Subject: Kid-size humanoid soccer robot

Dear design office,

Our polytechnic's robot soccer team needs a kid-size humanoid soccer robot with two legs, two arms and a head that looks for the ball. We would build about five a year, for matches and for teaching. It plays indoors on artificial grass, in halls of up to 35 °C, with a 140 mm ball.

It must walk, turn on the spot, kick with either foot, look 100 degrees to each side and down at its own feet, and get up by itself. It will fall forward and backward from standing several times in a match. A sideways knock of 80 N near the tip of an arm should do no harm either.

Standing, it must fit a transport case of 700 x 300 x 300 mm inside. One student carries it off the field, so it may weigh 5.5 kg at most. One battery should last 15 minutes of play at an average draw of 80 W, and be changed without tools. The handler must be able to stop all movement at once while the computer keeps running. If a joint's drive fails, we want to change it beside the field with hand keys.

We already own two things that must fit. The computer is a board 102 mm square with a blower, M3 holes at 95 x 90 mm and a 19 V supply. The batteries are 11.1 V, 2,200 mAh lithium-polymer packs of 105 x 34 x 24 mm with XT60 plugs.

This is a middle-priced machine: sound parts, but no racing budget. Our students have lathes, mills, saws and 3D printers. Local firms weld, cast, mould, cut and fold sheet, print in several plastics, finish metal and assemble circuit boards.

Kind regards,
The team's workshop supervisor

---

**1. What a match asks of the joints**

I budget 4.3 kg, or 42 N. On one leg the body hangs 47 mm beside the hip, so hip roll holds 42 × 0.047 = 2.0 N m. With the thigh 35° forward, the knee holds at most 42 × 0.112 × sin 35° = 2.7 N m. With all the weight on the toe studs, 65 mm ahead of the ankle, ankle pitch holds 2.7 N m. On the outer studs, 38.5 mm out, ankle roll holds 1.6 N m. Turning on planted studs needs about 0.7 × 42 × 0.069 = 2.0 N m of hip yaw, if friction is 0.7.

**2. One bought servo per joint**

Separate motors, gears and encoders would need development that five robots a year can't repay. A bus servo brings all of these in one case.

- Legs: twelve MX-64T, 6 N m at stall, 1.2 N m steady, 63 rpm.
- Arms and neck: eight MX-28T, 2.5 N m at stall, 0.5 N m steady, 55 rpm. In a leg, this size would stall below the knee's 2.7 N m. An arm of about 0.3 kg, even with all its mass 150 mm out, needs only 0.44 N m to hold it; the push of getting up is still to be tested.

At 11.1 V, torque and speed drop by 8 %. Twenty joints give each leg six, each arm three and the neck two. Fifteen have a ball-bearing idler opposite the horn, so that the load is held from both sides.

**3. Hip and ankle axes that cross**

Stacking roll and pitch servos would part their axes by at least 13 + 13 = 26 mm at hip and ankle, and raise the body by 52 mm. It would still fit the case, but fall from higher. I put each roll servo behind its pitch servo instead, so that all three hip axes meet in a point, as do both ankle axes. The same servo block serves both places. The price is range: the hip swings back only 34°, the toes drop 52°, and an upright squat ends at 127° of knee.

The rear leg of the roll fork passes between the two servos, so a one-piece U couldn't be fitted. The fork is therefore a folded L, a milled bar and a flat plate that goes onto the horn first. Two 2 mm dowels, 23 mm apart, carry stall torque across the joint: 6 / 0.023 = 261 N each, or 83 MPa in shear.

**4. Hip yaw on its own bearing**

A leg hung from the yaw horn would put the 2.0 N m tilting moment on the servo's output. A 30 × 41 × 5 crossed roller bearing takes it instead, as about 56 N across its 35.5 mm roller circle. The horn floats on its spline and passes only torque. The horn sits inside the hub, so the bearing adds little height.

**5. Thigh, shank and foot**

Thigh and shank are both 112 mm between axes. Two 2 mm plates and a folded web make the thigh. The shank is one open channel, which is weak in twist, and the hip's 6 N m twists it. I make it 3 mm thick: twisting stiffness grows with the cube, 3.4 times that of 2 mm. I estimate 3 to 5° of twist at stall, still to be measured.

The foot is 136 × 85 mm, set 6.5 mm outboard, which leaves 22 mm between the feet. Four acetal studs grip the grass.

**6. Chosen places to land**

- Forward: a bare chest cover would pass the blow to the electronics. Two hoops of 8 mm rod stand 47 mm ahead of it. With the toes, they keep the lens of a level head about 80 mm off the ground line. One hoop is sized for 370 N, which is 8 g on 4.7 kg.
- Backward: a foam wedge lands first. I estimate 8 J, taken over 17 mm of foam and 10 mm of turf: 2 × 8 / 0.027 = 593 N, rounded up to 600 N.
- Sideways: with the elbow bent to 90°, 80 N acts 170 mm from the upper arm's axis and twists it with 13.6 N m. No servo yields in that direction, so the shoulder fork is 3 mm thick. A milled yoke takes the forearm round to the elbow's idler.

**7. A trunk around the pack and the computer**

The yaw servos leave 54 mm between them. The pack lies there, low down, in a tunnel 29 mm high above its foam, and slides out to the rear. The pelvis plate below and hip deck above hold the servos and form a stiff box. The computer stands on 16 mm posts on the rear wall, its blower facing the vents.

The pack holds 11.1 × 2.2 = 24.4 Wh. The power board has two fused branches, and the stop switch opens only the servos' one. All servos stalled would draw about 56 A, so the controller must lower torque limits to hold the rail to 20 A, with a fuse behind it.

Each leg has one harness, parted by couplings at the hip and on the shank. A slack bow behind the hip serves the yaw. Grommets of 30 × 14 mm pass leads with their plugs on.

**8. How the pieces are made**

- Folded links and decks: laser-cut 5052-H32, mostly 2 mm with a 2 mm inside radius. Holes stay clear of the bends or are drilled afterwards.
- Flat plates: laser-cut 6061-T6, which is stronger but folds poorly.
- Bars, cross brackets, pivot blocks, yaw housings, elbow yokes: milled 6061-T6, with plain outlines reached from few sides.
- Yaw hubs, spacers, bumper pins, studs: turned.
- Hoops: bent rod, drilled and tapped; their brackets are sawn from angle.
- Chest guard, back cover, console: sintered PA12. Moulds make no sense at five a year, and bosses and wells cost little extra.
- Power and controller boards: FR4, assembled by a local firm.
- Back pad: sawn from EVA foam.
- Bought: servos, idlers, bearings, camera, regulator, connectors, webbing handle, grommets and fasteners.

**9. Order of assembly and service**

1. Set servo addresses and zeros.
2. Fit yaw servos, pillars and bearings to the pelvis plate, then tray, hip deck and controller.
3. Add side frames and shoulder deck.
4. Swing in the rear wall with the computer; plug in leads through the open chest.
5. Fit back plate, power board, cover and handle, then chest guard and hoops.
6. Build each leg from servo blocks and hang it in its hip fork.
7. Add arms, neck and head.
8. Slide in the pack, close its strap and plug it in.
9. Calibrate.

For service, an idler's cap comes out with one screw; its disc, once unscrewed from the bracket, then slides out.

**10. Check against the brief**

- Five a year: met; no piece needs a mould.
- Case: met. Height is about 600 mm at the worst head tilt, depth 255 mm over hoops and pad, width about 260 mm over the shoulder leads.
- Mass, 5.5 kg: met by estimate at 4.9 kg, but above my budget. Joint loads rise by 14 %, and 370 N on a hoop then means 7.7 g.
- Looking to the sides: met, 120° each way.
- Looking at its own feet: missed when it stands straight, though the head tilts 80° down; met for the toes, by calculation, with a lean. At best, with the head about 60° down, the line from the lens over the chest's crease meets the grass about 90 mm ahead of the hips, and the toes end at 72 mm. A ball in front of them is in view. To look at its toes, the controller must lean the trunk 10° forward from the hips, 275 mm up: 90 − 275 × tan 10° ≈ 42 mm, so the front 72 − 42 = 30 mm of the feet comes into view.
- 15 minutes at 80 W: met by calculation for a new, full pack; it uses 20 of 24.4 Wh, or 82 %. A pack that has aged below 20 Wh must be replaced. The real average draw is to be tested.
- Walking, turning, kicking, getting up: to be tested.
- Halls at 35 °C: to be tested. Knee and hip roll work above their steady 1.2 N m on a bent leg, so the robot waits with straight knees and watches servo temperatures. Each leg servo's mean-square torque over a match must still be worked out; if its root exceeds 1.2 N m, the gait needs straighter knees or the joint a larger servo.
- Falls: to be tested backward; forward, missed by calculation, and to be tested once changed. The hoops have no foam, so the same 8 J over 10 mm of turf alone gives 2 × 8 / 0.010 = 1,600 N, or 800 N a hoop, against 370 N. They need foam sleeves or stronger rod.
- 80 N at the arm: missed as drawn, and to be tested once changed. The shoulder pitch horn has no idler and takes the 13.6 N m alone; it is the arm's weak spot. The shoulder roll's idler gets about 13.6 / 0.042 = 324 N, above the static rating of roughly 220 N that is usual for a 6 × 10 × 3 bearing, so it needs a larger one. The hip spares a larger servo 2.0 N m, so each shoulder needs its own bearing too, sized for 13.6 N m; it adds width and mass.
- Your computer and packs: met, with posts at 95 × 90 mm and a 19 V regulator for the one, a lined tray and an XT60 socket for the other.
- Stop with the computer running: met for the power, which the switch cuts on the servos' branch alone. The joints have no brakes, so the robot goes limp and the handler must hold it. Unheld, it still sinks or falls, so that part stays open: is a limp stop enough for you? Its folding joints can pinch fingers, so the trunk has a webbing handle on its back cover, above the switches. The handle leaves 24 mm for the fingers over its middle 64 mm, and its bow ends 50 mm from the middle; the arms sweep no nearer than 74 mm, and head and folded feet don't reach it. Its two M3 screws share the 4.9 kg, 24 N each.
- Battery without tools: met, by a hook-and-loop strap.
- Drive change beside the field: to be tested for the joints outside the trunk, and for shoulder pitch and neck pan, whose servos come out through the chest once arm or head, hoops and chest guard are off. To free its horn, shoulder pitch must slide 76.5 − 68 = 8.5 mm inward, and has 35.5 − 18 = 17.5 mm up to the neck servo. To pass under the deck's front tab, neck pan must drop 215.5 − 193 = 22.5 mm, and has 174.5 − 124 = 50.5 mm above the controller's plugs. Missed for hip yaw, whose servos are shut in between pelvis plate and hip deck. May these two wait for a workshop bench?
- Cost: not costed, so a middle price isn't shown. The twenty servos will dominate it.

**11. Next steps**

The model below doesn't have the new shoulder bearings or the changed hoops yet; the first three steps hold up its release.

1. Choose and draw the shoulder bearings and the stronger or padded hoops, then check width, depth and mass again.
2. Get your answers on the two hip yaw drives and the limp stop.
3. Work out the servos' mean torques and the arm idlers' loads, and get prices.
4. Program the lean.

design.py (build123d, millimetres) builds the pieces and their assembly, and ends with product, the parts list, where each made piece names the folder of its shop programs. Its other words: bodies: what moves as one, the first standing still; joins: how the copies of a body hold; joints: a tree, each at 0 in the pose drawn; cables: drawn only; order: each copy with the way it comes from, and how far; show: about six seconds of the product at work; yearly: how many are made in a year; spec: the ratings, loads, sizes and flows of such a product; drives: what moves each axis; tools: tool points with their payload; balances: it walks, flies, swims or balances. Part 1 of 3:

FILE: design.py
"""EROS, a kid-size humanoid soccer robot: twenty bus servos in folded aluminium.

Every link has its origin on its joint, with X forward, Y to the robot's left and Z up
when the robot stands upright. The trunk's origin lies midway between the hips.
"""

import math
from collections import defaultdict
from dataclasses import dataclass

from build123d import *


# ---------------------------------------------------------------- stock and standard sizes
SHEET, BEND_R = 2, 2
FOLD = SHEET + BEND_R  # from the outside of a fold to where the sheet is flat again
CLEAR = {2: 2.2, 2.5: 2.7, 3: 3.2, 4: 4.3}
PITCH = {2: 0.4, 2.5: 0.45, 3: 0.5, 4: 0.7}
CAP_HEAD = {2: (3.8, 2, 1.5), 2.5: (4.5, 2.5, 2), 3: (5.5, 3, 2.5)}  # ISO 4762: across, high, key
BUTTON_HEAD = {2.5: (4.7, 1.4, 1.5), 3: (5.7, 1.65, 2), 4: (7.6, 2.2, 2.5)}  # ISO 7380
FRAME_HOLE = 3.6  # for M3 where the thread lies across a bend
CLINCH_HOLE, INSERT_D, INSERT_L = 4.2, 4, 4
POST_L, PC_POST_L = 8, 16  # self-clinching standoffs, from the sheet's far face
BOARD_T, BOARD_CORNER = 1.6, 2
SPACER_D, SPACER_CHAMFER = 5.5, 0.3
PILOT_H, PILOT_PLAY = 2, 0.3  # a horn's pilot, and its play in a cut hole
TIE_HOLE = 2.2
PLUG_PRESS, BEARING_PRESS, HOUSING_PRESS, LEAD_IN = 0.02, 0.008, 0.02, 0.3  # the yaw housing is N7: still tight when 40 K warmer
PLUG_W, PLUG_T, PLUG_L = 9.9, 3.9, 8  # Molex 5264, three poles at 2.5 mm


@dataclass(frozen=True)
class Servo:
    """A bus servo: the horn faces +Z, the tail points to -Y, and Z = 0 is the middle of the case."""

    name: str
    width: float
    head: float  # axis to the short end
    tail: float  # axis to the long end
    flange: float  # Z of the mounting faces
    cover: float  # Z of the raised covers
    face: float  # Z of the horn's and the idler's face
    cover_w: float
    cover_end: float
    rail: float  # X of the side holes
    rows: tuple  # their Y
    tail_hole: tuple
    disc: float
    pcd: float
    thread: float  # of the horn's eight holes
    horn_screw: float  # length
    pilot: float
    centre: float  # thread of the idler's screw
    bearing: tuple  # bore, outside, width
    stall: float  # N m at 12 V
    rated: float  # a fifth of stall, as its maker advises for steady work
    rpm: float  # without load at 12 V; torque and speed are 8 % less at the pack's nominal 11.1 V

    @property
    def socket(self):
        """Middle of the floor of the +X bus socket."""
        return (self.rail, (self.rows[1] + self.rows[2]) / 2, 5 - self.flange)

    def side_holes(self, *rows):
        return [(side * self.rail, self.rows[k]) for k in rows for side in (1, -1)]

    def tail_holes(self):
        return [(side * self.tail_hole[0], self.tail_hole[1]) for side in (1, -1)]


# Dynamixel MX-64T with horn HN05-N102, and MX-28T with horn HN07-N101
LEG = Servo("Leg", 40, 13, 48, 17, 20.5, 24, 28.6, 42, 17.3, (4, -18, -40), (11, -45.3), 28, 22, 2.5, 5, 10, 3, (8, 12, 3.5), 6, 1.2, 63)
ARM = Servo("Arm", 36, 12, 39, 14.5, 18, 21, 24, 33, 15, (4, -13, -30), (8.5, -36), 22, 16, 2, 4, 8, 2.5, (6, 10, 3), 2.5, 0.5, 55)
FLANGE_T, NUT_T, WASHER_T, NUT_GROOVE = 3, 2, 0.5, 5.2
CASE_SEAM, CASE_SCREW_D, CASE_SCREW_IN = (4, 0.4), 3.5, 4  # seam: from the flange, wide and deep; the screws lie in the back cover's corners
IDLER_PILOT, IDLER_SEAT = 0.8, 1.5  # depth of the cap's recess in the case, and its screw's seat above the case
IDLER_PLAY, IDLER_LAND, IDLER_RELIEF = 0.02, 0.8, (4, 0.3)  # the cap in its bearing; what grips the inner ring; under the outer ring: wide, deep

# ---------------------------------------------------------------- skeleton
HIP_Y, THIGH, SHANK = 47, 112, 112
SHOULDER_X, SHOULDER_Z, SHOULDER_REACH = 10, 173, 25
UPPER_ARM, ELBOW_X, FOREARM = 92, 24, 160
NECK_X, NECK_REACH = 3, 35.5

# ---------------------------------------------------------------- legs
LEG_R = 14.5  # end of every plate that sits on a leg horn
FORK_FRONT, FORK_REAR, FORK_H = 28, -24, 40  # inside faces of the legs; axis to the back of the fork
BAR_T, BAR_SCREW_Y, BAR_TAP = 5, 6, 7
DOWEL_D, DOWEL_L, DOWEL_Y, DOWEL_HOLE = 2, 8, 11.5, 2.03  # the two dowels carry the roll torque
BAR_Z = FORK_H - SHEET - BAR_T  # the bar's face toward the axis
BAR_FRONT = FORK_FRONT - BEND_R - 0.5
BAR_BORE_D, BAR_BORE_DEPTH = 5, 3
FORK_TIES = [(side * 7.5, 23) for side in (1, -1)]
ROLL_X = FORK_REAR - SHEET - LEG.face  # middle of the roll servo
CROSS_Y, CROSS_IN, CROSS_ARM, CROSS_NOTCH, CROSS_TAP = 20, 14.6, 8, -23, 7
CROSS_STEP, CROSS_BACK, CROSS_CORNER = -LEG.width / 2 - 0.3, ROLL_X + LEG.flange, 2.5
CROSS_SPAN = (LEG.rows[1] - LEG.rows[2]) / 2
CROSS_FRONT, CROSS_PIN_X, CROSS_PIN_D = -LEG_R, -21.8, 1.6
PIVOT_X = FORK_FRONT - (LEG.face - LEG.cover)  # face that carries the front idler
PIVOT_BACK, PIVOT_Y, PIVOT_TOP, PIVOT_BOTTOM, PIVOT_CORNER = 14.5, 20, 12, -22, 3
PIVOT_FLOOR, PIVOT_WALL = LEG.width / 2 + 0.2, LEG.flange + 0.1
THIGH_OUTLINE = [(LEG_R, 0), (LEG_R, -18), (24, -46), (24, -100), (13, -100), (13, -71), (-15, -71), (-15, -45), (-13, -19), (-LEG_R, 0)]
THIGH_WINDOWS = [[(9, -18), (-7, -17), (-7, -33), (11, -32)], [(13, -40), (-8, -41), (-9, -58), (15, -58)]]
THIGH_TIE = (2, -36.5)
WEB_X, WEB_BACK, WEB_TOP, WEB_BOTTOM, WEB_WINDOWS = 28, 13.5, -49, -100, (-64, -84.5)
WEB_WINDOW, WEB_HOLES = (38, 13), [(y, z) for y in (17, -17) for z in (-53, -95.5)]
SHANK_SHEET, SHANK_ROOT = 3, 1.5  # the open channel takes the hip yaw's torque as twist; radius where its web leaves the flanges
SHANK_X, SHANK_TOP, SHANK_BOTTOM, SHANK_SLOTS = 22, -28, -64, (-38, -54)
SHANK_SLOT = (30, 10)  # the slots end two thicknesses short of the folds
SHANK_BACK = [(-LEG_R, -SHANK), (-LEG_R, -93), (-8.5, -66), (-11, -40), (-LEG_R, 0)]
SHANK_WINDOWS = [[(7, -22), (-7, -20), (-3, -51), (9, -49)], [(9, -59), (-3, -60), (-8, -90), (9, -94)]]
SHANK_TIE = (3, -55)
TIE, TIE_SPAN, THIGH_TIE_AT, SHANK_TIE_AT = (2.4, 1, 4), 8, (13.8, -26), (-7.2, -44)  # cable tie: wide, thick, head
HARNESS, SLEEVED, FLAT_LEAD, USB, WIRE, PACK_WIRE, COAX = 4.5, 3.5, 1.6, 4, 1.4, 3.4, 1.13  # across; a flat lead by its thickness
TIED_OFF = HARNESS / 2 + 0.5  # from a plate to the middle of the harness that is tied to it
TIED_Y = LEG.face + SHEET + TIED_OFF
# AMASS MR30 couplings part each leg's harness at the hip and above the ankle
COUPLING, COUPLING_NOSE, COUPLING_GRIP = (12, 5.2, 16), (10.4, 3.6, 7), 9  # wide, thick, long; what a finger takes of the plug
HIP_COUPLING = (-57, LEG.rail + (TIE[1] + COUPLING[1]) / 2, 7)  # middle of its mouth, which looks up
SHANK_COUPLING = (SHANK_TIE_AT[0], -LEG.face - SHANK_SHEET - COUPLING[1] / 2, -55)  # its mouth looks down
FOOT_L, FOOT_W, FOOT_X, FOOT_OUT, FOOT_RIM = 136, 85, 4, 6.5, 10  # middle: ahead of and outboard of the ankle
FOOT_BOLTS = [(FOOT_X + x, y) for x in (-16, 0, 16) for y in (9, -9)]
SLOT_W, TOE_SLOT, PAIR_SLOT, SIDE_SLOT = 7, (53, 44), (39, 22, 16), (25, 48)  # place, length (, offset)
STUD_X, STUD_Y, STUD_H, STUD_D, STUD_BAND, STUD_TIP = 61, 32, 9, 9, 2, 5
FOOT_TIES = [(x, 0) for x in (63, -63)] + [(x, 32.5) for x in (37, -37)]
SOLE = FORK_H + SHEET

# ---------------------------------------------------------------- trunk
HUB_T = 5  # from the hip fork to the yaw horn
YAW_Z = FORK_H + HUB_T + LEG.face
PELVIS_T, PELVIS_TOP, PELVIS_BACK = 4, YAW_Z - LEG.flange, -56.5
PELVIS_Z = PELVIS_TOP - PELVIS_T
PELVIS_HALF = [(46, 30), (24, 62), (12, 68), (PELVIS_BACK, 68)]
PELVIS_WINDOW = (4, 36, 30)  # middle, long, wide
REAR_PILLAR, FRONT_PILLAR = (-51.5, 58), (24, 39)  # they tie the pelvis plate to the hip deck
PILLARS = [(x, side * y) for x, y in (REAR_PILLAR, FRONT_PILLAR) for side in (1, -1)]
# Hip yaw: a crossed roller bearing carries the leg, and the servo only turns it
YAW_BEARING, YAW_BEARING_Z = (30, 41, 5), FORK_H + SHEET  # bore, outside, width; its underside
LIP_W, LIP_T = 1.5, 1  # the shoulders that grip its rings
NIP = 0.15  # both seats are so much shorter than the rings, whose width is 0 / -0.075: disc and lid bear on the rings alone
YAW_SEAT_L = YAW_BEARING[2] - NIP
HUB_D, HUB_BORE, HUB_CUP, HUB_SOCKET = YAW_BEARING[0] + 2 * LIP_W, 6, LEG.disc + 0.2, (LEG.pilot + 0.1, PILOT_H + 0.1)
HOUSING_HALF, HOUSING_R, HOUSING_BORE = [(29.5, 10), (12, 22.5), (-23.5, 22.5)], 3, YAW_BEARING[1] - 2 * LIP_W
HOUSING_Z, HOUSING_T, HOUSING_SINK = YAW_BEARING_Z - LIP_T, YAW_SEAT_L + LIP_T, 3
HOUSING_SCREWS = {2.5: [(LEG.rows[1], side * LEG.rail) for side in (1, -1)], 3: [(FRONT_PILLAR[0], side * (HIP_Y - FRONT_PILLAR[1])) for side in (1, -1)]}
HEAD_ROOM = {2.5: 5, 3: 6}  # counterbores for cap screws
HIP_DECK_Z, HIP_DECK_FRONT, HIP_TABS, HIP_TAB_H = YAW_Z + LEG.flange, 45, ((-57.5, -45.5), (20, 34)), 16
PILLAR_L = HIP_DECK_Z - PELVIS_TOP
SIDE_Y, BACK_X, CHEST_X = 68, -60, 50  # inside of the side frames; outside of rear wall and chest
DECK_Z, DECK_FRONT, DECK_TABS, DECK_TAB_H = 207, 28, ((-56, -38), (4, 22)), 16
DECK_TOP = DECK_Z + SHEET
TAB_HOLE = 10.5  # from a deck's far face to the hole in its tab
TONGUE_X, TONGUE_Y = -100, 30
CREASE_Z, BROW_X, GUARD_T = 165, 31, 2
GUARD_HALF = [(30, 53), (47, 86), (SIDE_Y + SHEET, 102), (SIDE_Y + SHEET, DECK_TOP)]
BROW_SCREWS, BROW_SEAT, BROW_TAB, BROW_SEAM = [(y, 201) for y in (19, -19)], 33, 26, (196, 0.8, 0.5)  # seam: height, wide, deep
GUARD_SCREWS, GUARD_BOSS = [(41, 112), (41, 155)], (10, 7)
SIDE_BOTTOM, SIDE_LEG = 91, (-16, 14, 58)  # leg: back, front, bottom
SIDE_PORT = (-30, 150, 27, 78)  # middle and size of the window to the computer's sockets
SIDE_TIE, SIDE_TIE_SLOT = (-26, SIDE_BOTTOM + TIE_SPAN / 2), (5, 2.4)  # it takes a leg lead's pull off its plug
WALL_Z, WALL_FLANGE, WALL_SCREWS = (86, 206), (16, 108, 190), (118, 180)
WALL_WAYS, WALL_VENT = [(y, 98.5) for y in (27, -27)], (56, 6, 12)  # vents: long, wide, pitch
HOOP_D, HOOP_R, HOOP_X, HOOP_Y, HOOP_TOP_END, HOOP_SCREWS, HOOP_TAP = 8, 68, 25, 56, 3, (8, 20), 8
HOOP_Z = DECK_Z - HOOP_D / 2 - HOOP_R
HOOP_LOW_END, BRACKET_ANGLE, BRACKET_H, BRACKET_SCREWS = 22, (35, 25, 3), 16, (-6, 8)  # stock angle: long leg, short leg, wall
BRACKET_Y = SIDE_Y + SHEET + BRACKET_ANGLE[2]
GROMMET_BORE, GROMMET_LIP = (30, 14), 1.5  # every lead passes with its plug on, the angled USB plug (25 x 8) too
DECK_WAYS = [(-27, 39), (-27, -39)]  # leads to the arms and the head
CONSOLE_X, CONSOLE_L, CONSOLE_H, CONSOLE_POST, CONSOLE_SLOT = -86, 28, 31, 19, (4.5, 18, 7.5)
BUTTON_Y, BUTTON_Z, BUTTON_HOLE, BUTTON_BACK = 7.5, 17, 7.2, 14
BUTTON_WELL, BUTTON_WAY = (29, 20, 9), (27, 11)  # sunk 2 deeper than the buttons stand, so that the floor can't work them
BUTTON_X = BUTTON_WELL[2] - CONSOLE_L / 2
BUMPER_X, BUMPER_D, BUMPER_L, PIN_D, PIN_COLLAR, PIN_CHAMFER, PIN_TAP = -83, 40, 22, 12, (16, 1), 1, 8
BUMPER_Z = DECK_TOP - 12
BACK_Z, BACK_GAP, BACK_W, BACK_H, BACK_D, BACK_R, WALL_T = 135, 35, 132, 74, 32, 9, 2
COVER_T, COVER_NOTCH = 3, (18, 19, 2)  # notch: wide, deep, corner
COVER_VENTS, COVER_RIBS = (17, 24, 3, 8), (2.5, 7, 16)  # vents: middle, long, wide, pitch; ribs: thick, deep, pitch
PAD_W, PAD_H, PAD_T = 76, 34, (21, 29)  # thick at its lower and upper edge: its face lies in the plane from the heels
BACK_POSTS = [(y, z) for y in (58, -58) for z in (22, -22)]  # close to the rear wall's folds, which take a fall
COVER_SCREWS, COVER_SEAT, COVER_EDGE = [(y, z) for y in (46, -46) for z in (28, -28)], 26, 5
PAD_Z = COVER_EDGE + (PAD_H - BACK_H) / 2  # its middle, from the cover's
HANDLE, HANDLE_BOW = (124, 15, 2), (50, 32, 24)  # long, wide, thick; bow: half its foot, half its top, room for the fingers
HANDLE_SCREWS = [(y, 26) for y in (56, -56)]
ROCKER_Y, ROCKER_HOLE, ROCKER_WELL = 50, (12.9, 19.2), (19, 27, 6)  # sunk, so that a fall can't work them
ROCKER_Z = BACK_D - ROCKER_WELL[2]
BACK_WAY = (16, 23)
BACK_PLATE_X = BACK_X - BACK_GAP

# ---------------------------------------------------------------- electrics
BATTERY, BATTERY_X = (105, 34, 24), -8.5  # 3S 2200 mAh; its tunnel is 29 high
TRAY_L, TRAY_H, TRAY_LIP, TRAY_STUDS = 96, 14, 9, [(-22, 0), (30, 0)]
LINER_T, LINER_FLOOR = 1, 3
TRAY_Y = BATTERY[1] / 2 + LINER_T + SHEET
TRAY_END = BATTERY_X + BATTERY[0] / 2 + LINER_T + SHEET
BATTERY_Z = PELVIS_TOP + SHEET + LINER_FLOOR
STRAP_W, STRAP_T, STRAP_Z, STRAP_END, STRAP_STOP = 16, 1, 92.5, -30, (3, 7)  # its slot in the rear wall; its tab; its sewn-over end
# Intel NUC, UCFF board: the blower on one face; memory, drive and the sockets of two opposite edges on the other
PC_SIZE, PC_Z, PC_COOLER = 102, 152, (86, 62, 12)  # cooler: wide, high, deep
PC_RADIO = (-8, 10, 30, 22, 3)  # M.2 2230 card: middle, wide, high, deep
PC_MODULES = [(1, -26, 68, 32, 9.2), (0, 37, 60, 22, 4.5), PC_RADIO]  # SO-DIMMs, M.2 drive and radio
PC_PORTS = {"supply": (-32, 9, 11, 14), "HDMI": (-14, 15, 6.5, 11), "LAN": (5, 16, 13.5, 21), "USB": (23, 14.5, 15.5, 17.5)}  # place on the edge, wide, high, deep
USB_SHELL, USB_LEVELS = (12, 4.5), {"controller": 3.8, "camera": 12.3}  # USB type A; above the board
RJ45, RJ45_LEVEL = (11.9, 8.3), 6.75  # the LAN socket's mouth, which stays free behind the right window
JACK_D, JACK_LEVEL, PORT_DEPTH = 5.5, 6.5, 9  # barrel jack 5.5 x 2.5
PLUG_NECK, PLUG_BODY, USB_BODY, JACK_BODY = 3, 10, (16, 8, 17), (9, 9, 17)  # angled plugs: bare shell and body outside the socket; wide, thick, to the lead
PC_HOLES = [(y, z) for y in (47.5, -47.5) for z in (45, -45)]  # UCFF board, 95 x 90
ANTENNA_AT, ANTENNA, ANTENNA_HOLE = (-50, -57), (8, 28, 5), 6.5  # on the shoulder deck, behind the neck: across, long, its thread
SMA_D, SMA_PITCH, SMA_L, SMA_FLATS, SMA_NUT, SMA_TAIL = 6.35, 25.4 / 36, 9.5, 8, 1.8, (4, 9)  # RP-SMA bulkhead socket, 1/4-36; tail: across, long
CONTROLLER, CONTROLLER_X = (70, 70), 9
CONTROLLER_HOLES = [(x, y) for x in (31, -31) for y in (22, -22)]
CONTROLLER_SOCKETS = {"left leg": (-18.5, 27.5), "right leg": (-18.5, -27.5), "left shoulder": (-4.5, 23), "right shoulder": (-4.5, -23),
                      "left arm": (19.5, 23), "right arm": (19.5, -23), "neck": (7.5, -23), "USB": (7.5, 22), "buttons": (30, -6)}
BUTTON_POLES = {"START": -2, "GND": 0, "MODE": 2}  # along Y from the middle of their socket
SOCKET_H, MR30_L = 8, 21  # an upright plug's height; from a leg socket's pins to its plug's back
POWER_BOARD, POWER_Z = (76, 34), -15
POWER_HOLES = [(x, y) for x in (34, -34) for y in (13, -13)]
XT60, XT60_NOSE, XT60_GRIP = (15.5, 8.2), (13.5, 6.2, 7.5), 12  # AMASS XT60: wide, thick; the plug's nose; its body and shell
XT60_MOUTH, XT60_BACK, XT60_POLE = 16.35, 1.85, 3.6  # from the pins of a level socket; half their pitch
# a socket's place is the middle of its pins; its mouth lies at the board's edge, and the battery's stands 1 out of the cover
POWER_SOCKETS = {"battery": (-18, XT60_MOUTH - BACK_H / 2 - 1 - POWER_Z), "servos": (20, 1.6), "regulator": (5.5, 2), "main": (-31.7, 0), "stop": (31.7, 0)}
POWER_PLUS = {"battery": -XT60_POLE, "servos": -XT60_POLE, "regulator": -1.98}  # X of the plus contact, from the middle of its socket
XT60_PIN = (2.6, 2.7, 2.7)  # across, its hole, long
XT60_MATED, VH_MATED = XT60_MOUTH + XT60_GRIP, 20  # from a socket's pins to its plug's back
CONTACT_L, CONTACT_Z = 7, 3  # a level plug's wire begins this far from the pins and above the board
RAIL_PINS_X, RAIL_PLUS_Y = -22, -XT60_POLE  # the controller's upright XT60, and its plus contact
REGULATOR, REGULATOR_EARS, REGULATOR_Z = (46, 30, 16), 27, -5

# ---------------------------------------------------------------- arms and head
ARM_R = 12  # end of every plate that sits on a small horn
SHOULDER_SHEET = 3  # the shoulder fork takes the arm's twist in a fall, which no servo gives way to
CAP_Z, CAP_TOP = -44.5, -26.5  # the shoulder cap meets the upper arm at CAP_Z
CAP_SCREWS = [(x, y) for x in (6.5, -6.5) for y in (6.5, -6.5)]
UPPER_BACK, UPPER_FRONT, UPPER_END, UPPER_SLOT = -15, 15, -111, (-61, 5, 18)
BLADE_W, BLADE_TOP, BLADE_END, BLADE_WINDOW = 28, -32, -146, (-72, 12, 22)
BLADE_FLANGE = [(26, BLADE_TOP), (26, -56), (10, -84), (10, BLADE_END + 4), (6, BLADE_END)]  # depth, Z
BLADE_TIP_HOLES = [(0, -150), (0, -155)]
BLADE_SLOT = (16, -46, 4, 18)  # depth, Z, wide, long
BLADE_HOLES = [(x, -45) for x in (7, -7)]
YOKE_W, YOKE_Z, YOKE_END = BLADE_W - 2 * FOLD, -28, -58
YOKE_CROSS, YOKE_FOOT, YOKE_RIB, YOKE_CORNER = 3, 4.5, 3, 5  # thicknesses, and the inside radius
YOKE_SCREWS = [(x, z) for x in (7, -7) for z in (-37.5, -53)]
CHEEK_Y = 35.5
CHEEK_ARCS = [((-62, 41), (-20, 66), (16, 57)), ((16, 57), (28, 34), (16, 8)), ((16, 8), (1, -1), (-16, -1)), ((-16, -1), (-44, 14), (-62, 41))]
VENT_D, VENT_PITCH, VENT_X, VENT_Z, VENT_COLUMNS = 5, (9, 8), -46, 24, ((2, 2), (1, 3), (0, 4), (1, 4), (0, 4))  # first hole in half pitches, count
CHEEK_WINDOW, CHEEK_SLOT = [(8, 48), (8, 22), (20, 35)], (-6, 5, 18, 2.5)
CROWN_Z, CROWN_BACK, CROWN_FRONT, CROWN_EAR, CROWN_FOLD_W = 49, -41, 8, 60.5, 58
CROWN_SCREWS = [(-35, 56.5), (-2, 56.5)]
CAMERA, CAMERA_SCREW_Y, CAMERA_TAP = (28, 56, 27), 21, 7  # deep, wide, high
LENS_Z, LENS_D, LENS_NECK, LENS_TIP = 33, 28, 14, 21

POSE = {
    "left": {"hip yaw": -1, "hip roll": 14, "hip pitch": -7.5, "knee": 75, "ankle pitch": -36, "ankle roll": -21,
             "shoulder pitch": -11, "shoulder roll": 32, "elbow": -149},
    "right": {"hip yaw": -5, "hip roll": 12, "hip pitch": -32, "knee": 23, "ankle pitch": -3.5, "ankle roll": -17,
              "shoulder pitch": -7, "shoulder roll": -13, "elbow": -162},
    "neck": {"pan": 0, "tilt": 70},
}
TOE_OUT = 8
# For the left side; rolls and yaw are mirrored on the right. The hip swings back until the knee servo nears the roll servo, and the
# toe drops until the shank's web nears the cross brackets. The knee's own links clear at 135 degrees, but the hip
# and ankle blocks meet first: at 127 degrees in an upright squat, and at 131 with the hip fully bent.
RANGES = {"hip yaw": (-45, 45), "hip roll": (-15, 50), "hip pitch": (-110, 34), "knee": (0, 135), "ankle pitch": (-70, 52), "ankle roll": (-35, 35),
          "shoulder pitch": (-170, 170), "shoulder roll": (0, 100), "elbow": (-165, 0), "pan": (-120, 120), "tilt": (-30, 80)}

X, Y, Z = Vector(1, 0, 0), Vector(0, 1, 0), Vector(0, 0, 1)
UP, DOWN = (Align.CENTER, Align.CENTER, Align.MIN), (Align.CENTER, Align.CENTER, Align.MAX)
CUT = Mode.SUBTRACT


# ================================================================ sketches that many pieces share
def folded(plane, *way, sheet=SHEET):
    """Section of sheet folded at right angles. It lies to the left of the way."""
    points, gauge = [Vector(*p) for p in way], sheet / SHEET
    lefts = [Z.cross((b - a).normalized()) for a, b in zip(points, points[1:])]
    shifts = [lefts[0], *(a + b for a, b in zip(lefts, lefts[1:])), lefts[-1]]
    others = [p + s * sheet for p, s in zip(points, shifts)]
    with BuildSketch(plane) as section:
        Polygon(*points, *reversed(others), align=None)
        for k, (a, b) in enumerate(zip(lefts, lefts[1:]), 1):
            outer, inner = (points[k], others[k]) if a.cross(b).Z > 0 else (others[k], points[k])
            fillet(section.vertices().sort_by_distance(inner)[0], BEND_R * gauge)
            fillet(section.vertices().sort_by_distance(outer)[0], FOLD * gauge)
    return section.sketch


def rounded(points, radius):
    """A polygon with round corners."""
    with BuildSketch() as outline:
        Polygon(*points, align=None)
        fillet(outline.vertices(), radius)
    face = outline.face()
    return face if face.normal_at().Z > 0 else -face


def lug(radius, length, width=None):
    """A round end about the origin, with a shank along Y."""
    with BuildSketch() as outline:
        Circle(radius)
        with Locations((0, length / 2)):
            Rectangle(width or 2 * radius, abs(length))
    return outline.sketch


def horn_holes(servo, count=8):
    """The pilot hole and the screw circle of a horn or an idler."""
    with BuildSketch() as pattern:
        Circle((servo.pilot + PILOT_PLAY) / 2)
        with PolarLocations(servo.pcd / 2, count):
            Circle(CLEAR[servo.thread] / 2)
    return pattern.sketch


def circles(spots, d):
    with BuildSketch() as pattern:
        with Locations(*spots):
            Circle(d / 2)
    return pattern.sketch


def servo_window(servo, *rows):
    """The opening for a servo's raised cover, and the holes of its flange."""
    top = servo.disc / 2 + 1.5
    with BuildSketch() as pattern:
        with Locations((0, (top - servo.cover_end - 0.5) / 2)):
            RectangleRounded(servo.cover_w + 0.6, top + servo.cover_end + 0.5, 2)
        add(circles(servo.side_holes(*rows), CLEAR[2.5]))
    return pattern.sketch


def oval(over):
    """A grommet's bore, grown by over all round."""
    with BuildSketch() as outline:
        SlotOverall(*(size + 2 * over for size in GROMMET_BORE))
    return outline.sketch


def ways(spots, turn=0):
    """Holes for grommets."""
    with BuildSketch() as pattern:
        with Locations(*spots):
            add(oval(GROMMET_LIP), rotation=turn)
    return pattern.sketch


def idler_relief(servo):
    """The groove that frees an idler bearing's outer ring, while its inner ring sits on the land."""
    land = servo.bearing[0] / 2 + IDLER_LAND
    with BuildSketch() as groove:
        Circle(land + IDLER_RELIEF[0])
        Circle(land, mode=CUT)
    return groove.sketch


def through(sketch, plane):
    """Cuts a sketch right through the piece that is being built."""
    extrude(plane * sketch, amount=300, both=True, mode=CUT)


def both_sides(half):
    """An outline that is symmetric about X, from its +Y half."""
    return half + [(x, -y) for x, y in reversed(half)]


def middle(span):
    return (span[0] + span[1]) / 2


# ================================================================ legs
def fork(back_holes):
    """Front leg and back of a roll fork; the fork plate closes it."""
    with BuildPart() as piece:
        extrude(folded(Plane.XZ, (FORK_FRONT + SHEET, -LEG_R), (FORK_FRONT + SHEET, FORK_H), (FORK_REAR, FORK_H)), amount=LEG_R, both=True)
        extrude(Plane.YZ * lug(LEG_R, FORK_H), amount=FORK_H, both=True, mode=Mode.INTERSECT)
        through(horn_holes(LEG) + circles(FORK_TIES, TIE_HOLE), Plane.YZ)
        through(back_holes, Plane.XY)
    return piece.part


def make_hip_fork():
    return fork(horn_holes(LEG, 4))


def make_ankle_fork():
    return fork(circles(FOOT_BOLTS, CLEAR[2.5]))


def make_fork_plate():
    with BuildPart() as piece:
        with BuildSketch():
            add(lug(LEG_R, FORK_H))
            add(horn_holes(LEG), mode=CUT)
            add(circles(FORK_TIES, TIE_HOLE), mode=CUT)
            add(circles([(y, BAR_Z + BAR_T / 2) for y in (BAR_SCREW_Y, -BAR_SCREW_Y)], CLEAR[2.5]), mode=CUT)
            add(circles([(y, BAR_Z + BAR_T / 2) for y in (DOWEL_Y, -DOWEL_Y)], DOWEL_HOLE), mode=CUT)
        extrude(amount=SHEET)
    return piece.part


def fork_bar():
    """The bar inside a fork's back, with two M2.5 holes and two dowel holes for the fork plate."""
    with BuildPart() as piece:
        with Locations((middle((FORK_REAR, BAR_FRONT)), 0)):
            Box(BAR_FRONT - FORK_REAR, 2 * LEG_R, BAR_T, align=UP)
        with Locations(Plane.YZ.offset(FORK_REAR)), Locations((BAR_SCREW_Y, BAR_T / 2), (-BAR_SCREW_Y, BAR_T / 2)):
            Cylinder(2.5 / 2, BAR_TAP, align=UP, mode=CUT)
        with Locations(Plane.YZ.offset(FORK_REAR)), Locations((DOWEL_Y, BAR_T / 2), (-DOWEL_Y, BAR_T / 2)):
            Cylinder(DOWEL_HOLE / 2, DOWEL_L - SHEET + 0.5, align=UP, mode=CUT)
    return piece.part


def make_hip_bar():
    with BuildPart() as piece:
        add(fork_bar())
        through(horn_holes(LEG, 4), Plane.XY)
        with PolarLocations(LEG.pcd / 2, 4):
            Cylinder(BAR_BORE_D / 2, BAR_BORE_DEPTH, align=UP, mode=CUT)
    return piece.part


def make_foot_bar():
    with BuildPart() as piece:
        add(fork_bar())
        through(circles(FOOT_BOLTS, 2.5) + circles([(FOOT_X, 0)], LEG.pilot + PILOT_PLAY), Plane.XY)
    return piece.part


def make_cross_bracket():
    """Joins the pitch servo's rear holes to the roll servo's front flange. Z = 0 is its outer face."""
    span, back = CROSS_SPAN, CROSS_BACK
    with BuildPart() as piece:
        with BuildSketch():
            with Locations((middle((back, CROSS_FRONT)), 0)):
                Rectangle(CROSS_FRONT - back, 2 * span + CROSS_ARM)
            with Locations((back, 0)):
                RectangleRounded(2 * (CROSS_NOTCH - back), 2 * span - CROSS_ARM, CROSS_CORNER, mode=CUT)
            add(circles([(-LEG.rail, y) for y in (span, -span)], CLEAR[2.5]), mode=CUT)
            add(circles([(CROSS_PIN_X, y) for y in (span, -span)], CROSS_PIN_D), mode=CUT)
        extrude(amount=CROSS_Y - CROSS_IN)
        with Locations((CROSS_STEP, 0, CROSS_Y - LEG.flange)):
            Box(CROSS_Y, 4 * span, CROSS_Y, align=(Align.MIN, Align.CENTER, Align.MIN), mode=CUT)
        with Locations(Plane.YZ.offset(back)), Locations(*[(y, CROSS_Y - LEG.rail) for y in (span, -span)]):
            Cylinder(2.5 / 2, CROSS_TAP, align=UP, mode=CUT)
    return piece.part


def make_pivot_block():
    """Straddles the pitch servo and carries the roll axis's idler. Z = 0 is the idler's seat, Y runs along the servo."""
    with BuildPart() as piece:
        with Locations((0, middle((PIVOT_TOP, PIVOT_BOTTOM)))):
            Box(2 * PIVOT_Y, PIVOT_TOP - PIVOT_BOTTOM, PIVOT_X - PIVOT_BACK, align=DOWN)
        chamfer(piece.edges().filter_by(Axis.Y).group_by(Axis.Z)[-1], PIVOT_CORNER)
        with Locations((0, 0, PIVOT_FLOOR - PIVOT_X)):
            Box(2 * PIVOT_WALL, 4 * PIVOT_Y, PIVOT_Y, align=DOWN, mode=CUT)
        Cylinder(LEG.bearing[0] / 2 + 0.05, IDLER_PILOT, align=DOWN, mode=CUT)
        extrude(idler_relief(LEG), amount=-IDLER_RELIEF[1], mode=CUT)
        through(circles([(0, 0)], LEG.centre), Plane.XY)
        through(circles([(y, LEG.rail - PIVOT_X) for y in LEG.rows[:2]], CLEAR[2.5]), Plane.YZ)
    return piece.part


KNEE_TAIL_HOLES = [(x, -THIGH - y) for x, y in LEG.tail_holes()]
KNEE_SIDE_HOLES = [(LEG.rail, -THIGH - y) for y in LEG.rows[1:]]


def make_thigh_plate():
    with BuildPart() as piece:
        with BuildSketch() as outline:
            with BuildLine():
                Polyline(*THIGH_OUTLINE)
                ThreePointArc((-LEG_R, 0), (0, LEG_R), (LEG_R, 0))
            make_face()
            fillet(outline.vertices().filter_by_position(Axis.Y, -THIGH, -1), 2)
            for window in THIGH_WINDOWS:
                add(rounded(window, 2), mode=CUT)
            add(horn_holes(LEG), mode=CUT)
            add(circles(KNEE_TAIL_HOLES + KNEE_SIDE_HOLES, CLEAR[2.5]), mode=CUT)
            add(circles([THIGH_TIE], TIE_HOLE), mode=CUT)
        extrude(amount=SHEET, dir=Z)
    return piece.part


def make_thigh_web():
    half = LEG.face + 2 * SHEET
    with BuildPart() as piece:
        extrude(folded(Plane.XY.offset(WEB_BOTTOM), (WEB_BACK, -half), (WEB_X, -half), (WEB_X, half), (WEB_BACK, half)), amount=WEB_TOP - WEB_BOTTOM, dir=Z)
        fillet(piece.edges().filter_by(Axis.Y).group_by(Axis.X)[0], 2)
        with BuildSketch(Plane.YZ):
            with Locations(*[(0, z) for z in WEB_WINDOWS]):
                RectangleRounded(*WEB_WINDOW, 2)
            add(circles(WEB_HOLES, CLEAR[2.5]))
        extrude(amount=WEB_X, mode=CUT)
        through(circles(KNEE_SIDE_HOLES, CLEAR[2.5]), Plane.XZ)
    return piece.part


def make_shank():
    half = LEG.face + SHANK_SHEET
    with BuildPart() as piece:
        section = folded(Plane.XY.offset(LEG_R), (-LEG_R, -half), (SHANK_X, -half), (SHANK_X, half), (-LEG_R, half), sheet=SHANK_SHEET)
        extrude(section, amount=SHANK + 2 * LEG_R, dir=-Z)
        with BuildSketch(Plane.XZ) as flange:
            with BuildLine():
                Polyline((LEG_R, 0), (LEG_R, SHANK_TOP), (SHANK_X + 1, SHANK_TOP), (SHANK_X + 1, SHANK_BOTTOM), (LEG_R, SHANK_BOTTOM), (LEG_R, -SHANK))
                ThreePointArc((LEG_R, -SHANK), (0, -SHANK - LEG_R), (-LEG_R, -SHANK))
                Polyline(*SHANK_BACK)
                ThreePointArc((-LEG_R, 0), (0, LEG_R), (LEG_R, 0))
            make_face()
            fillet([flange.vertices().sort_by_distance((LEG_R, z))[0] for z in (SHANK_TOP, SHANK_BOTTOM)], SHANK_ROOT)
            for window in SHANK_WINDOWS:
                add(rounded(window, SHANK_SHEET), mode=CUT)
            with Locations((0, 0), (0, -SHANK)):
                add(horn_holes(LEG), mode=CUT)
            add(circles([SHANK_TIE], TIE_HOLE), mode=CUT)
        extrude(amount=half, both=True, mode=Mode.INTERSECT)
        with BuildSketch(Plane.YZ):
            with Locations(*[(0, z) for z in SHANK_SLOTS]):
                RectangleRounded(*SHANK_SLOT, 2)
        extrude(amount=SHANK_X, mode=CUT)
    return piece.part


STUDS = [(x, y) for x in (STUD_X, -STUD_X) for y in (STUD_Y, -STUD_Y)]


def make_foot_plate():
    """Symmetric from toe to heel, so that one plate serves both feet. +Y is outboard."""
    half = FOOT_W / 2
    with BuildPart() as piece:
        extrude(folded(Plane.YZ, (-half, FOOT_RIM), (-half, 0), (half, 0), (half, FOOT_RIM)), amount=FOOT_L / 2, both=True)
        fillet(piece.edges().filter_by(Axis.Y).group_by(Axis.Z)[-1], 4)
        with BuildSketch():
            with GridLocations(2 * TOE_SLOT[0], 0, 2, 1):
                SlotOverall(TOE_SLOT[1], SLOT_W, rotation=90)
            with GridLocations(2 * PAIR_SLOT[0], 2 * PAIR_SLOT[2], 2, 2):
                SlotOverall(PAIR_SLOT[1], SLOT_W, rotation=90)
            with Locations((0, SIDE_SLOT[0])):
                SlotOverall(SIDE_SLOT[1], SLOT_W + 1)
            add(circles([(x - FOOT_X, y - FOOT_OUT) for x, y in FOOT_BOLTS], CLEAR[2.5]))
            add(circles(STUDS, CLEAR[3]))
            add(circles(FOOT_TIES, TIE_HOLE))
        extrude(amount=SHEET, mode=CUT)
    return piece.part


def make_stud():
    with BuildPart() as piece:
        with BuildSketch(Plane.XZ):
            Polygon((3 / 2, STUD_H), (STUD_TIP / 2, STUD_H), (STUD_D / 2, STUD_BAND), (STUD_D / 2, 0), (3 / 2, 0), align=None)
        revolve(axis=Axis.Z)
    return piece.part


def spacer(length):
    with BuildPart() as piece:
        Cylinder(SPACER_D / 2, length, align=UP)
        chamfer(piece.edges().filter_by(GeomType.CIRCLE), SPACER_CHAMFER)
        Hole(CLEAR[2.5] / 2)
    return piece.part


THIGH_SPACER, HEAD_SPACER = LEG.face - LEG.flange, CHEEK_Y - ARM.flange


def make_thigh_spacer():
    return spacer(THIGH_SPACER)


def make_yaw_hub():
    """Cups the yaw horn and carries the bearing's inner ring; its spigot locates clamp disc and fork. Z = 0 is the ring's underside."""
    bore, _, width = YAW_BEARING
    with BuildPart() as piece:
        with Locations((0, 0, NIP)):
            Cylinder((bore + BEARING_PRESS) / 2, YAW_SEAT_L, align=UP)
            Cylinder(LEG.pilot / 2, 2 * SHEET + NIP, align=DOWN)
        rims = piece.edges().filter_by(GeomType.CIRCLE).group_by(Axis.Z)
        chamfer([*rims[0], max(rims[1], key=lambda rim: rim.radius)], LEAD_IN)
        with Locations((0, 0, width)):
            Cylinder(HUB_D / 2, LIP_T, align=UP)
        with Locations((0, 0, HUB_T - SHEET)):
            Cylinder(HUB_CUP / 2, width, align=UP, mode=CUT)
            CounterBoreHole(HUB_BORE / 2, HUB_SOCKET[0] / 2, HUB_SOCKET[1])
        with PolarLocations(LEG.pcd / 2, 4):
            Hole(CLEAR[2.5] / 2)
    return piece.part


def make_clamp_disc():
    """The horn's screws draw it against the bearing's inner ring."""
    with BuildPart() as piece:
        with BuildSketch():
            Circle(HUB_D / 2)
            add(horn_holes(LEG, 4), mode=CUT)
        extrude(amount=SHEET)
    return piece.part


def housing_outline():
    with BuildSketch() as outline:
        add(rounded(both_sides(HOUSING_HALF), HOUSING_R))
        Circle(HOUSING_BORE / 2, mode=CUT)
        for d, spots in HOUSING_SCREWS.items():
            add(circles(spots, CLEAR[d]), mode=CUT)
    return outline.sketch


def make_yaw_housing():
    """Holds the bearing's outer ring under the pelvis plate. The bearing centres it on the horn before its screws are tightened."""
    with BuildPart() as piece:
        extrude(housing_outline(), amount=HOUSING_T, dir=Z)
        with Locations((0, 0, LIP_T)):  # the seat
            Cylinder((YAW_BEARING[1] - HOUSING_PRESS) / 2, HOUSING_T, align=UP, mode=CUT)
        chamfer(max(piece.edges().filter_by(GeomType.CIRCLE).group_by(Axis.Z)[-1], key=lambda rim: rim.radius), LEAD_IN)
        for d, spots in HOUSING_SCREWS.items():
            extrude(circles(spots, HEAD_ROOM[d]), amount=HOUSING_SINK, mode=CUT)
    return piece.part


def make_housing_lid():
    """Between housing and pelvis plate; it bears on the outer ring only."""
    with BuildPart() as piece:
        extrude(housing_outline(), amount=LIP_T, dir=Z)
    return piece.part


# ================================================================ trunk
YAW_SEATS = [Location((0, side * HIP_Y), -90) for side in (1, -1)]
PELVIS_NUTS = [(FRONT_PILLAR[0], side * (2 * HIP_Y - FRONT_PILLAR[1])) for side in (1, -1)]  # each housing's other front screw goes into a pillar


def make_pelvis_plate():
    with BuildPart() as piece:
        with BuildSketch():
            add(rounded(both_sides(PELVIS_HALF), 4))
            with Locations(*YAW_SEATS):
                add(servo_window(LEG, 1, 2), mode=CUT)
                Circle(HUB_D / 2 + 1, mode=CUT)
            with Locations((PELVIS_WINDOW[0], 0)):
                RectangleRounded(*PELVIS_WINDOW[1:], 5, mode=CUT)
            add(circles(TRAY_STUDS + PILLARS, CLEAR[3]), mode=CUT)
            add(circles(PELVIS_NUTS, CLINCH_HOLE), mode=CUT)
        extrude(amount=PELVIS_T)
    return piece.part


def make_battery_tray():
    """Open at the rear; the strap draws the pack against the lip in front."""
    with BuildPart() as piece:
        extrude(folded(Plane.YZ.offset(BATTERY_X), (-TRAY_Y, TRAY_H), (-TRAY_Y, 0), (TRAY_Y, 0), (TRAY_Y, TRAY_H)), amount=TRAY_L / 2, both=True)
        fillet(piece.edges().filter_by(Axis.Y).group_by(Axis.Z)[-1], 3)
        extrude(folded(Plane.XZ, (BATTERY_X + TRAY_L / 2, 0), (TRAY_END, 0), (TRAY_END, TRAY_LIP)), amount=TRAY_Y - FOLD, both=True)
        through(circles(TRAY_STUDS, 3), Plane.XY)
    return piece.part


def tabs(spans, half, height):
    """Tabs folded from both edges of a deck that lies on Z = 0: up, or down if the height is negative."""
    with BuildPart() as piece:
        for span in spans:
            way = [(half - FOLD - 1, 0), (half, 0), (half, height)] if height > 0 else [(half, SHEET + height), (half, SHEET), (half - FOLD - 1, SHEET)]
            extrude(folded(Plane.YZ.offset(span[0]), *way), amount=span[1] - span[0], dir=X)
        fillet(piece.edges().filter_by(Axis.Y).group_by(Axis.Z)[-1 if height > 0 else 0], 2)
        mirror(about=Plane.XZ)
    return piece.part


def make_hip_deck():
    flat, ear = SIDE_Y - FOLD, (HIP_TABS[0][1] + SHEET, HIP_TABS[1][0] - SHEET)
    with BuildPart() as piece:
        with BuildSketch():
            edge = [(HIP_TABS[0][0], flat), (ear[0], flat), (ear[0], SIDE_Y - 0.3), (ear[1], SIDE_Y - 0.3), (ear[1], flat), (HIP_DECK_FRONT, flat)]
            Polygon(*reversed(both_sides(edge)), align=None)
            with Locations(*YAW_SEATS):
                add(servo_window(LEG, 0, 2), mode=CUT)
            add(circles([(CONTROLLER_X + x, y) for x, y in CONTROLLER_HOLES], CLINCH_HOLE), mode=CUT)
            add(circles(PILLARS, CLEAR[3]), mode=CUT)
            with Locations((CONTROLLER_X, 0)):
                RectangleRounded(44, 32, 6, mode=CUT)
        extrude(amount=SHEET, dir=Z)
        add(tabs(HIP_TABS, SIDE_Y, HIP_TAB_H))
        through(circles([(middle(span), TAB_HOLE) for span in HIP_TABS], CLINCH_HOLE), Plane.XZ)
    return piece.part


def make_shoulder_deck():
    flat, tongue = SIDE_Y - FOLD, TONGUE_Y - FOLD
    with BuildPart() as piece:
        with BuildSketch():
            Polygon(*both_sides([(DECK_FRONT, flat), (BACK_X, flat), (BACK_X, tongue), (TONGUE_X, tongue)]), align=None)
            with Locations(Location((NECK_X, 0), -90)):
                add(servo_window(ARM, 0, 2), mode=CUT)
            add(ways(DECK_WAYS, 90), mode=CUT)
            with Locations((DECK_FRONT, 0)):  # reliefs for the brow's tab
                Rectangle(2 * (FOLD + 1), 2 * (BROW_TAB + SHEET), mode=CUT)
            add(circles([(x, y) for x in HOOP_SCREWS for y in (HOOP_Y, -HOOP_Y)], FRAME_HOLE), mode=CUT)
            add(circles([(CONSOLE_X, y) for y in (CONSOLE_POST, -CONSOLE_POST)], FRAME_HOLE), mode=CUT)
            add(circles([ANTENNA_AT], ANTENNA_HOLE), mode=CUT)
        extrude(amount=SHEET, dir=Z)
        add(tabs(DECK_TABS, SIDE_Y, -DECK_TAB_H))
        add(tabs([(BUMPER_X - 10, BUMPER_X + 10)], TONGUE_Y, -19))
        through(circles([(middle(span), SHEET - TAB_HOLE) for span in DECK_TABS], CLINCH_HOLE), Plane.XZ)
        through(circles([(BUMPER_X, BUMPER_Z - DECK_Z)], CLEAR[4]), Plane.XZ)
        extrude(folded(Plane.XZ, (DECK_FRONT, SHEET - DECK_TAB_H), (DECK_FRONT, SHEET), (DECK_FRONT - FOLD - 1, SHEET)), amount=BROW_TAB, both=True)
        extrude(Plane.YZ * circles([(y, z - DECK_Z) for y, z in BROW_SCREWS], CLINCH_HOLE), amount=DECK_FRONT, mode=CUT)
    return piece.part


HIP_DECK_SCREWS = [(middle(span), HIP_DECK_Z + TAB_HOLE) for span in HIP_TABS]
DECK_SCREWS = [(middle(span), DECK_TOP - TAB_HOLE) for span in DECK_TABS]
REAR_SCREWS = [(BACK_X + TAB_HOLE, z) for z in WALL_SCREWS]
HOOP_BRACKET_SCREWS = [(x, HOOP_Z - HOOP_R) for x in BRACKET_SCREWS]


def make_side_frame():
    front, (back, fore, low) = CHEST_X - GUARD_T, SIDE_LEG
    with BuildPart() as piece:
        with BuildSketch():
            add(rounded([(front, SIDE_BOTTOM), (front, CREASE_Z - 1), (BROW_X - GUARD_T - 0.5, DECK_TOP), (BACK_X, DECK_TOP), (BACK_X, SIDE_BOTTOM),
                         (back, SIDE_BOTTOM), (back, low), (fore, low), (fore, SIDE_BOTTOM)], 3))
            with Locations((SHOULDER_X, SHOULDER_Z)):
                add(servo_window(ARM, 0, 2), mode=CUT)
            add(circles(HIP_DECK_SCREWS + DECK_SCREWS + REAR_SCREWS + GUARD_SCREWS, FRAME_HOLE), mode=CUT)
            add(circles(HOOP_BRACKET_SCREWS, CLINCH_HOLE), mode=CUT)
            with Locations(SIDE_PORT[:2]):
                RectangleRounded(*SIDE_PORT[2:], 4, mode=CUT)
            with Locations((SIDE_TIE[0], SIDE_BOTTOM + TIE_SPAN + SIDE_TIE_SLOT[1] / 2)):
                SlotOverall(*SIDE_TIE_SLOT, mode=CUT)
        extrude(amount=SHEET)
    return piece.part


def make_rear_wall():
    depth, low, high = WALL_FLANGE
    with BuildPart() as piece:
        extrude(folded(Plane.XY.offset(low), (depth, SIDE_Y), (0, SIDE_Y), (0, -SIDE_Y), (depth, -SIDE_Y)), amount=high - low, dir=Z)
        fillet(piece.edges().filter_by(Axis.Y).group_by(Axis.X)[-1], 2)
        with BuildSketch(Plane.YZ):
            with Locations((0, middle(WALL_Z))):
                RectangleRounded(2 * (SIDE_Y - FOLD), WALL_Z[1] - WALL_Z[0], 3)
        extrude(amount=SHEET)
        with BuildSketch(Plane.YZ):
            add(circles([(y, PC_Z + z) for y, z in PC_HOLES], CLINCH_HOLE))
            add(circles([(y, BACK_Z + z) for y, z in BACK_POSTS], CLEAR[3]))
            with Locations((0, PC_Z)), GridLocations(WALL_VENT[2], 0, 6, 1):  # the blower's air
                SlotOverall(*WALL_VENT[:2], rotation=90)
            add(ways(WALL_WAYS))
            with Locations((0, STRAP_Z)):
                SlotOverall(STRAP_W + 3, STRAP_T + 1)
        extrude(amount=SHEET, mode=CUT)
        through(circles([(TAB_HOLE, z) for z in WALL_SCREWS], CLINCH_HOLE), Plane.XZ)
    return piece.part


def make_chest_guard():
    inner, half = CHEST_X - GUARD_T, SIDE_Y + SHEET
    boss_d, boss_l = GUARD_BOSS
    with BuildPart() as piece:
        with BuildSketch(Plane.XZ):
            Polygon((CHEST_X, PELVIS_TOP), (CHEST_X, CREASE_Z), (BROW_X, DECK_TOP),
                    (BROW_X - GUARD_T - 0.2, DECK_TOP), (inner, CREASE_Z - 0.5), (inner, PELVIS_TOP), align=None)
        extrude(amount=half, both=True)
        with BuildSketch(Plane.YZ):
            Polygon(*GUARD_HALF, *[(-y, z) for y, z in reversed(GUARD_HALF)], align=None)
            with Locations((HOOP_Y, DECK_TOP), (-HOOP_Y, DECK_TOP)):
                SlotOverall(28, HOOP_D + 2, rotation=90, mode=CUT)
        extrude(amount=CHEST_X, mode=Mode.INTERSECT)
        for side in (1, -1):  # bosses for four heat-set inserts
            wall = Plane.XZ.offset(-side * SIDE_Y)
            with BuildSketch(wall):
                with Locations(*GUARD_SCREWS):
                    add(lug(boss_d / 2, inner + 1 - GUARD_SCREWS[0][0]), rotation=-90)
            extrude(amount=boss_l, dir=-side * Y)
            extrude(wall * circles(GUARD_SCREWS, INSERT_D), amount=INSERT_L + 1.5, dir=-side * Y, mode=CUT)
        height, wide, deep = BROW_SEAM
        slope = (CHEST_X - BROW_X) / (DECK_TOP - CREASE_Z)
        with Locations(Location((CHEST_X - slope * (height - CREASE_Z), 0, height), (0, -math.degrees(math.atan(slope)), 0))):
            Box(2 * deep, 2 * half, wide, mode=CUT)
        extrude(Plane.YZ.offset(DECK_FRONT) * circles(BROW_SCREWS, boss_d), amount=BROW_SEAT - DECK_FRONT)
        extrude(Plane.YZ.offset(BROW_SEAT) * circles(BROW_SCREWS, BUTTON_HEAD[3][0] + 1), amount=boss_l, mode=CUT)
        through(circles(BROW_SCREWS, FRAME_HOLE), Plane.YZ)
        with Locations(*[(inner, y, middle((SIDE_BOTTOM + 14, CREASE_Z - 2))) for y in (24, -24)]):  # ribs
            Box(5, GUARD_T, CREASE_Z - SIDE_BOTTOM - 16, align=(Align.MAX, Align.CENTER, Align.CENTER))
    return piece.part

def make_chest_hoop():
    """A fall guard in the XZ plane, about its centre."""
    top, low = HOOP_TOP_END - HOOP_X, HOOP_LOW_END - HOOP_X
    with BuildPart() as piece:
        with BuildLine(Plane.XZ):
            Line((top, HOOP_R), (0, HOOP_R))
            ThreePointArc((0, HOOP_R), (HOOP_R, 0), (0, -HOOP_R))
            Line((0, -HOOP_R), (low, -HOOP_R))
        with BuildSketch(Plane.YZ.offset(top)):
            with Locations((0, HOOP_R)):
                Circle(HOOP_D / 2)
        sweep()
        with Locations(*[(x - HOOP_X, 0, HOOP_R) for x in HOOP_SCREWS]):
            Cylinder(3 / 2, 2 * HOOP_D, mode=CUT)
        with Locations(Plane.YZ.offset(low)), Locations((0, -HOOP_R)):
            Cylinder(4 / 2, HOOP_TAP, align=UP, mode=CUT)
    return piece.part


def make_hoop_bracket():
    """A slice of stock angle, about its outer corner: X points backward along the side frame, Y inboard."""
    long, short, wall = BRACKET_ANGLE
    with BuildPart() as piece:
        with BuildSketch():
            Polygon((0, 0), (long, 0), (long, wall), (wall, wall), (wall, short), (0, short), align=None)
        extrude(amount=BRACKET_H / 2, both=True)
        through(circles([(HOOP_LOW_END - x, 0) for x in BRACKET_SCREWS], FRAME_HOLE), Plane.XZ)
        through(circles([(BRACKET_Y - HOOP_Y, 0)], CLEAR[4]), Plane.YZ)
    return piece.part


def make_back_plate():
    """Z points backward, Y up."""
    with BuildPart() as piece:
        with BuildSketch():
            RectangleRounded(BACK_W, BACK_H, BACK_R)
            add(circles(BACK_POSTS, CLEAR[3]), mode=CUT)
            add(circles(COVER_SCREWS + [(x, POWER_Z + y) for x, y in POWER_HOLES], CLINCH_HOLE), mode=CUT)
            add(circles([(x, REGULATOR_Z) for x in (REGULATOR_EARS, -REGULATOR_EARS)], CLINCH_HOLE), mode=CUT)
            add(ways([BACK_WAY]), mode=CUT)
        extrude(amount=SHEET)
    return piece.part


def make_back_cover():
    """Z points backward from the back plate, Y up."""
    with BuildPart() as piece:
        with BuildSketch():
            RectangleRounded(BACK_W, BACK_H, BACK_R)
        extrude(amount=BACK_D)
        fillet(piece.edges().group_by(Axis.Z)[-1], COVER_EDGE)
        with BuildPart(mode=CUT) as room:
            with BuildSketch():
                RectangleRounded(BACK_W - 2 * COVER_T, BACK_H - 2 * COVER_T, BACK_R - COVER_T)
            extrude(amount=BACK_D - COVER_T)
            fillet(room.edges().group_by(Axis.Z)[-1], COVER_EDGE - COVER_T)
        with Locations((0, COVER_T - BACK_H / 2, COVER_NOTCH[1])):  # a lintel over the notch, from post to post
            Box(2 * COVER_SCREWS[0][0], COVER_T, BACK_D - COVER_T - COVER_NOTCH[1], align=(Align.CENTER, Align.MIN, Align.MIN))
        thick, deep, pitch = COVER_RIBS
        with Locations((0, 0, BACK_D - COVER_T / 2)), GridLocations(pitch, 0, 4, 1):  # ribs carry the roof under the pad
            Box(thick, BACK_H - 2 * COVER_T + 1, deep + COVER_T / 2, align=DOWN)
        with Locations(*COVER_SCREWS):  # posts
            Cylinder(4.5, BACK_D - 1, align=UP)
            Hole(CLEAR[3] / 2 + 0.1)
        extrude(Plane.XY.offset(COVER_SEAT) * circles(COVER_SCREWS, 6.2), amount=BACK_D, mode=CUT)
        extrude(Plane.XY.offset(BACK_D - GUARD_BOSS[1]) * circles(HANDLE_SCREWS, 2 * INSERT_D), amount=GUARD_BOSS[1] - 1)  # bosses for the handle's inserts
        extrude(Plane.XY.offset(BACK_D) * circles(HANDLE_SCREWS, INSERT_D), amount=-INSERT_L - 1.5, mode=CUT)
        wide, high, deep = ROCKER_WELL
        with Locations((ROCKER_Y, 0, ROCKER_Z), (-ROCKER_Y, 0, ROCKER_Z)):  # wells for the switches
            with Locations((0, 0, -WALL_T)):
                Box(wide + 2 * WALL_T, high + 2 * WALL_T, deep + WALL_T / 2, align=UP)
            Box(wide, high, deep, align=UP, mode=CUT)
            Box(*ROCKER_HOLE, WALL_T, align=DOWN, mode=CUT)
        place, long, wide, pitch = COVER_VENTS
        with BuildSketch(Plane.XY.offset(BACK_D)):  # vents
            with Locations((0, place)), GridLocations(pitch, 0, 8, 1):
                SlotOverall(long, wide, rotation=90)
        extrude(amount=-COVER_T, mode=CUT)
        with BuildSketch(Plane.XZ.offset(BACK_H / 2)):  # the battery's XT60 socket stands out through it
            with Locations((POWER_SOCKETS["battery"][0], 0)):
                RectangleRounded(COVER_NOTCH[0], 2 * COVER_NOTCH[1], COVER_NOTCH[2])
        extrude(amount=-COVER_T, mode=CUT)
    return piece.part


PAD_SECTION = [(-PAD_H / 2, 0), (PAD_H / 2, 0), (PAD_H / 2, PAD_T[1]), (-PAD_H / 2, PAD_T[0])]


def make_back_pad():
    """A wedge of closed-cell EVA foam that lands first in a backward fall. Z points backward from the cover, Y up."""
    with BuildPart() as piece:
        with BuildSketch(Plane.YZ):
            Polygon(*PAD_SECTION, align=None)
        extrude(amount=PAD_W / 2, both=True)
    return piece.part


def make_console():
    with BuildPart() as piece:
        with BuildSketch():
            RectangleRounded(CONSOLE_L, 2 * TONGUE_Y, 3)
        extrude(amount=CONSOLE_H)
        offset(amount=-WALL_T, openings=piece.faces().sort_by(Axis.Z)[-1])
        with Locations((0, CONSOLE_POST), (0, -CONSOLE_POST)):  # posts with an insert at each end
            Cylinder(INSERT_D, CONSOLE_H, align=UP)
            Hole(INSERT_D / 2)
        wide, high, pitch = CONSOLE_SLOT
        for side in (1, -1):
            with BuildSketch(Plane.XZ.offset(side * TONGUE_Y)):
                with Locations((0, CONSOLE_H - 3 - high / 2)), GridLocations(pitch, 0, 3, 1):
                    RectangleRounded(wide, high, 1)
            extrude(amount=2 * WALL_T, both=True, mode=CUT)
        wide, high, deep = BUTTON_WELL
        with Locations(Plane.YZ.offset(-CONSOLE_L / 2)), Locations((0, BUTTON_Z)):  # the buttons' well
            Box(wide + 2 * WALL_T, high + 2 * WALL_T, deep + WALL_T, align=UP)
            Box(wide, high, deep, align=UP, mode=CUT)
        extrude(Plane.YZ * circles([(BUTTON_Y, BUTTON_Z), (-BUTTON_Y, BUTTON_Z)], BUTTON_HOLE), amount=-CONSOLE_L, mode=CUT)
        with BuildSketch(Plane.YZ):  # the buttons go in here, and their lead comes out
            with Locations((0, BUTTON_Z)):
                SlotOverall(*BUTTON_WAY)
        extrude(amount=CONSOLE_L, mode=CUT)
    return piece.part


def make_console_lid():
    with BuildPart() as piece:
        with BuildSketch():
            RectangleRounded(CONSOLE_L, 2 * TONGUE_Y, 3)
            add(circles([(0, CONSOLE_POST), (0, -CONSOLE_POST)], CLEAR[3]), mode=CUT)
        extrude(amount=SHEET)
    return piece.part


PIN_L = BUMPER_L - 4


def make_bumper_pin():
    collar_d, collar_t = PIN_COLLAR
    with BuildPart() as piece:
        Cylinder(PIN_D / 2, collar_t + PIN_L, align=UP)
        chamfer(piece.edges().group_by(Axis.Z)[-1], PIN_CHAMFER)
        Cylinder(collar_d / 2, collar_t, align=UP)
        Cylinder(4 / 2, PIN_TAP, align=UP, mode=CUT)
    return piece.part


def board(size, holes):
    with BuildPart() as piece:
        with BuildSketch():
            RectangleRounded(*size, BOARD_CORNER)
            add(circles(holes, CLEAR[3]), mode=CUT)
        extrude(amount=BOARD_T)
    return piece.part


def make_controller_board():
    return board(CONTROLLER, CONTROLLER_HOLES)


def make_power_board():
    with BuildPart() as piece:
        add(board(POWER_BOARD, POWER_HOLES))
        with Locations(POWER_SOCKETS["battery"]), GridLocations(2 * XT60_POLE, 0, 2, 1):
            Hole(XT60_PIN[1] / 2)
    return piece.part


# ================================================================ arms and head
def small_fork(reach, sheet=SHEET):
    """Spans a small servo along X; its back sits on another horn, reach below the axis."""
    half = ARM.face + sheet
    with BuildPart() as piece:
        extrude(folded(Plane.XZ, (-half, ARM_R), (-half, -reach), (half, -reach), (half, ARM_R), sheet=sheet), amount=ARM_R, both=True)
        extrude(Plane.YZ * lug(ARM_R, -reach), amount=half, both=True, mode=Mode.INTERSECT)
        through(horn_holes(ARM), Plane.YZ)
        through(horn_holes(ARM), Plane.XY)
    return piece.part
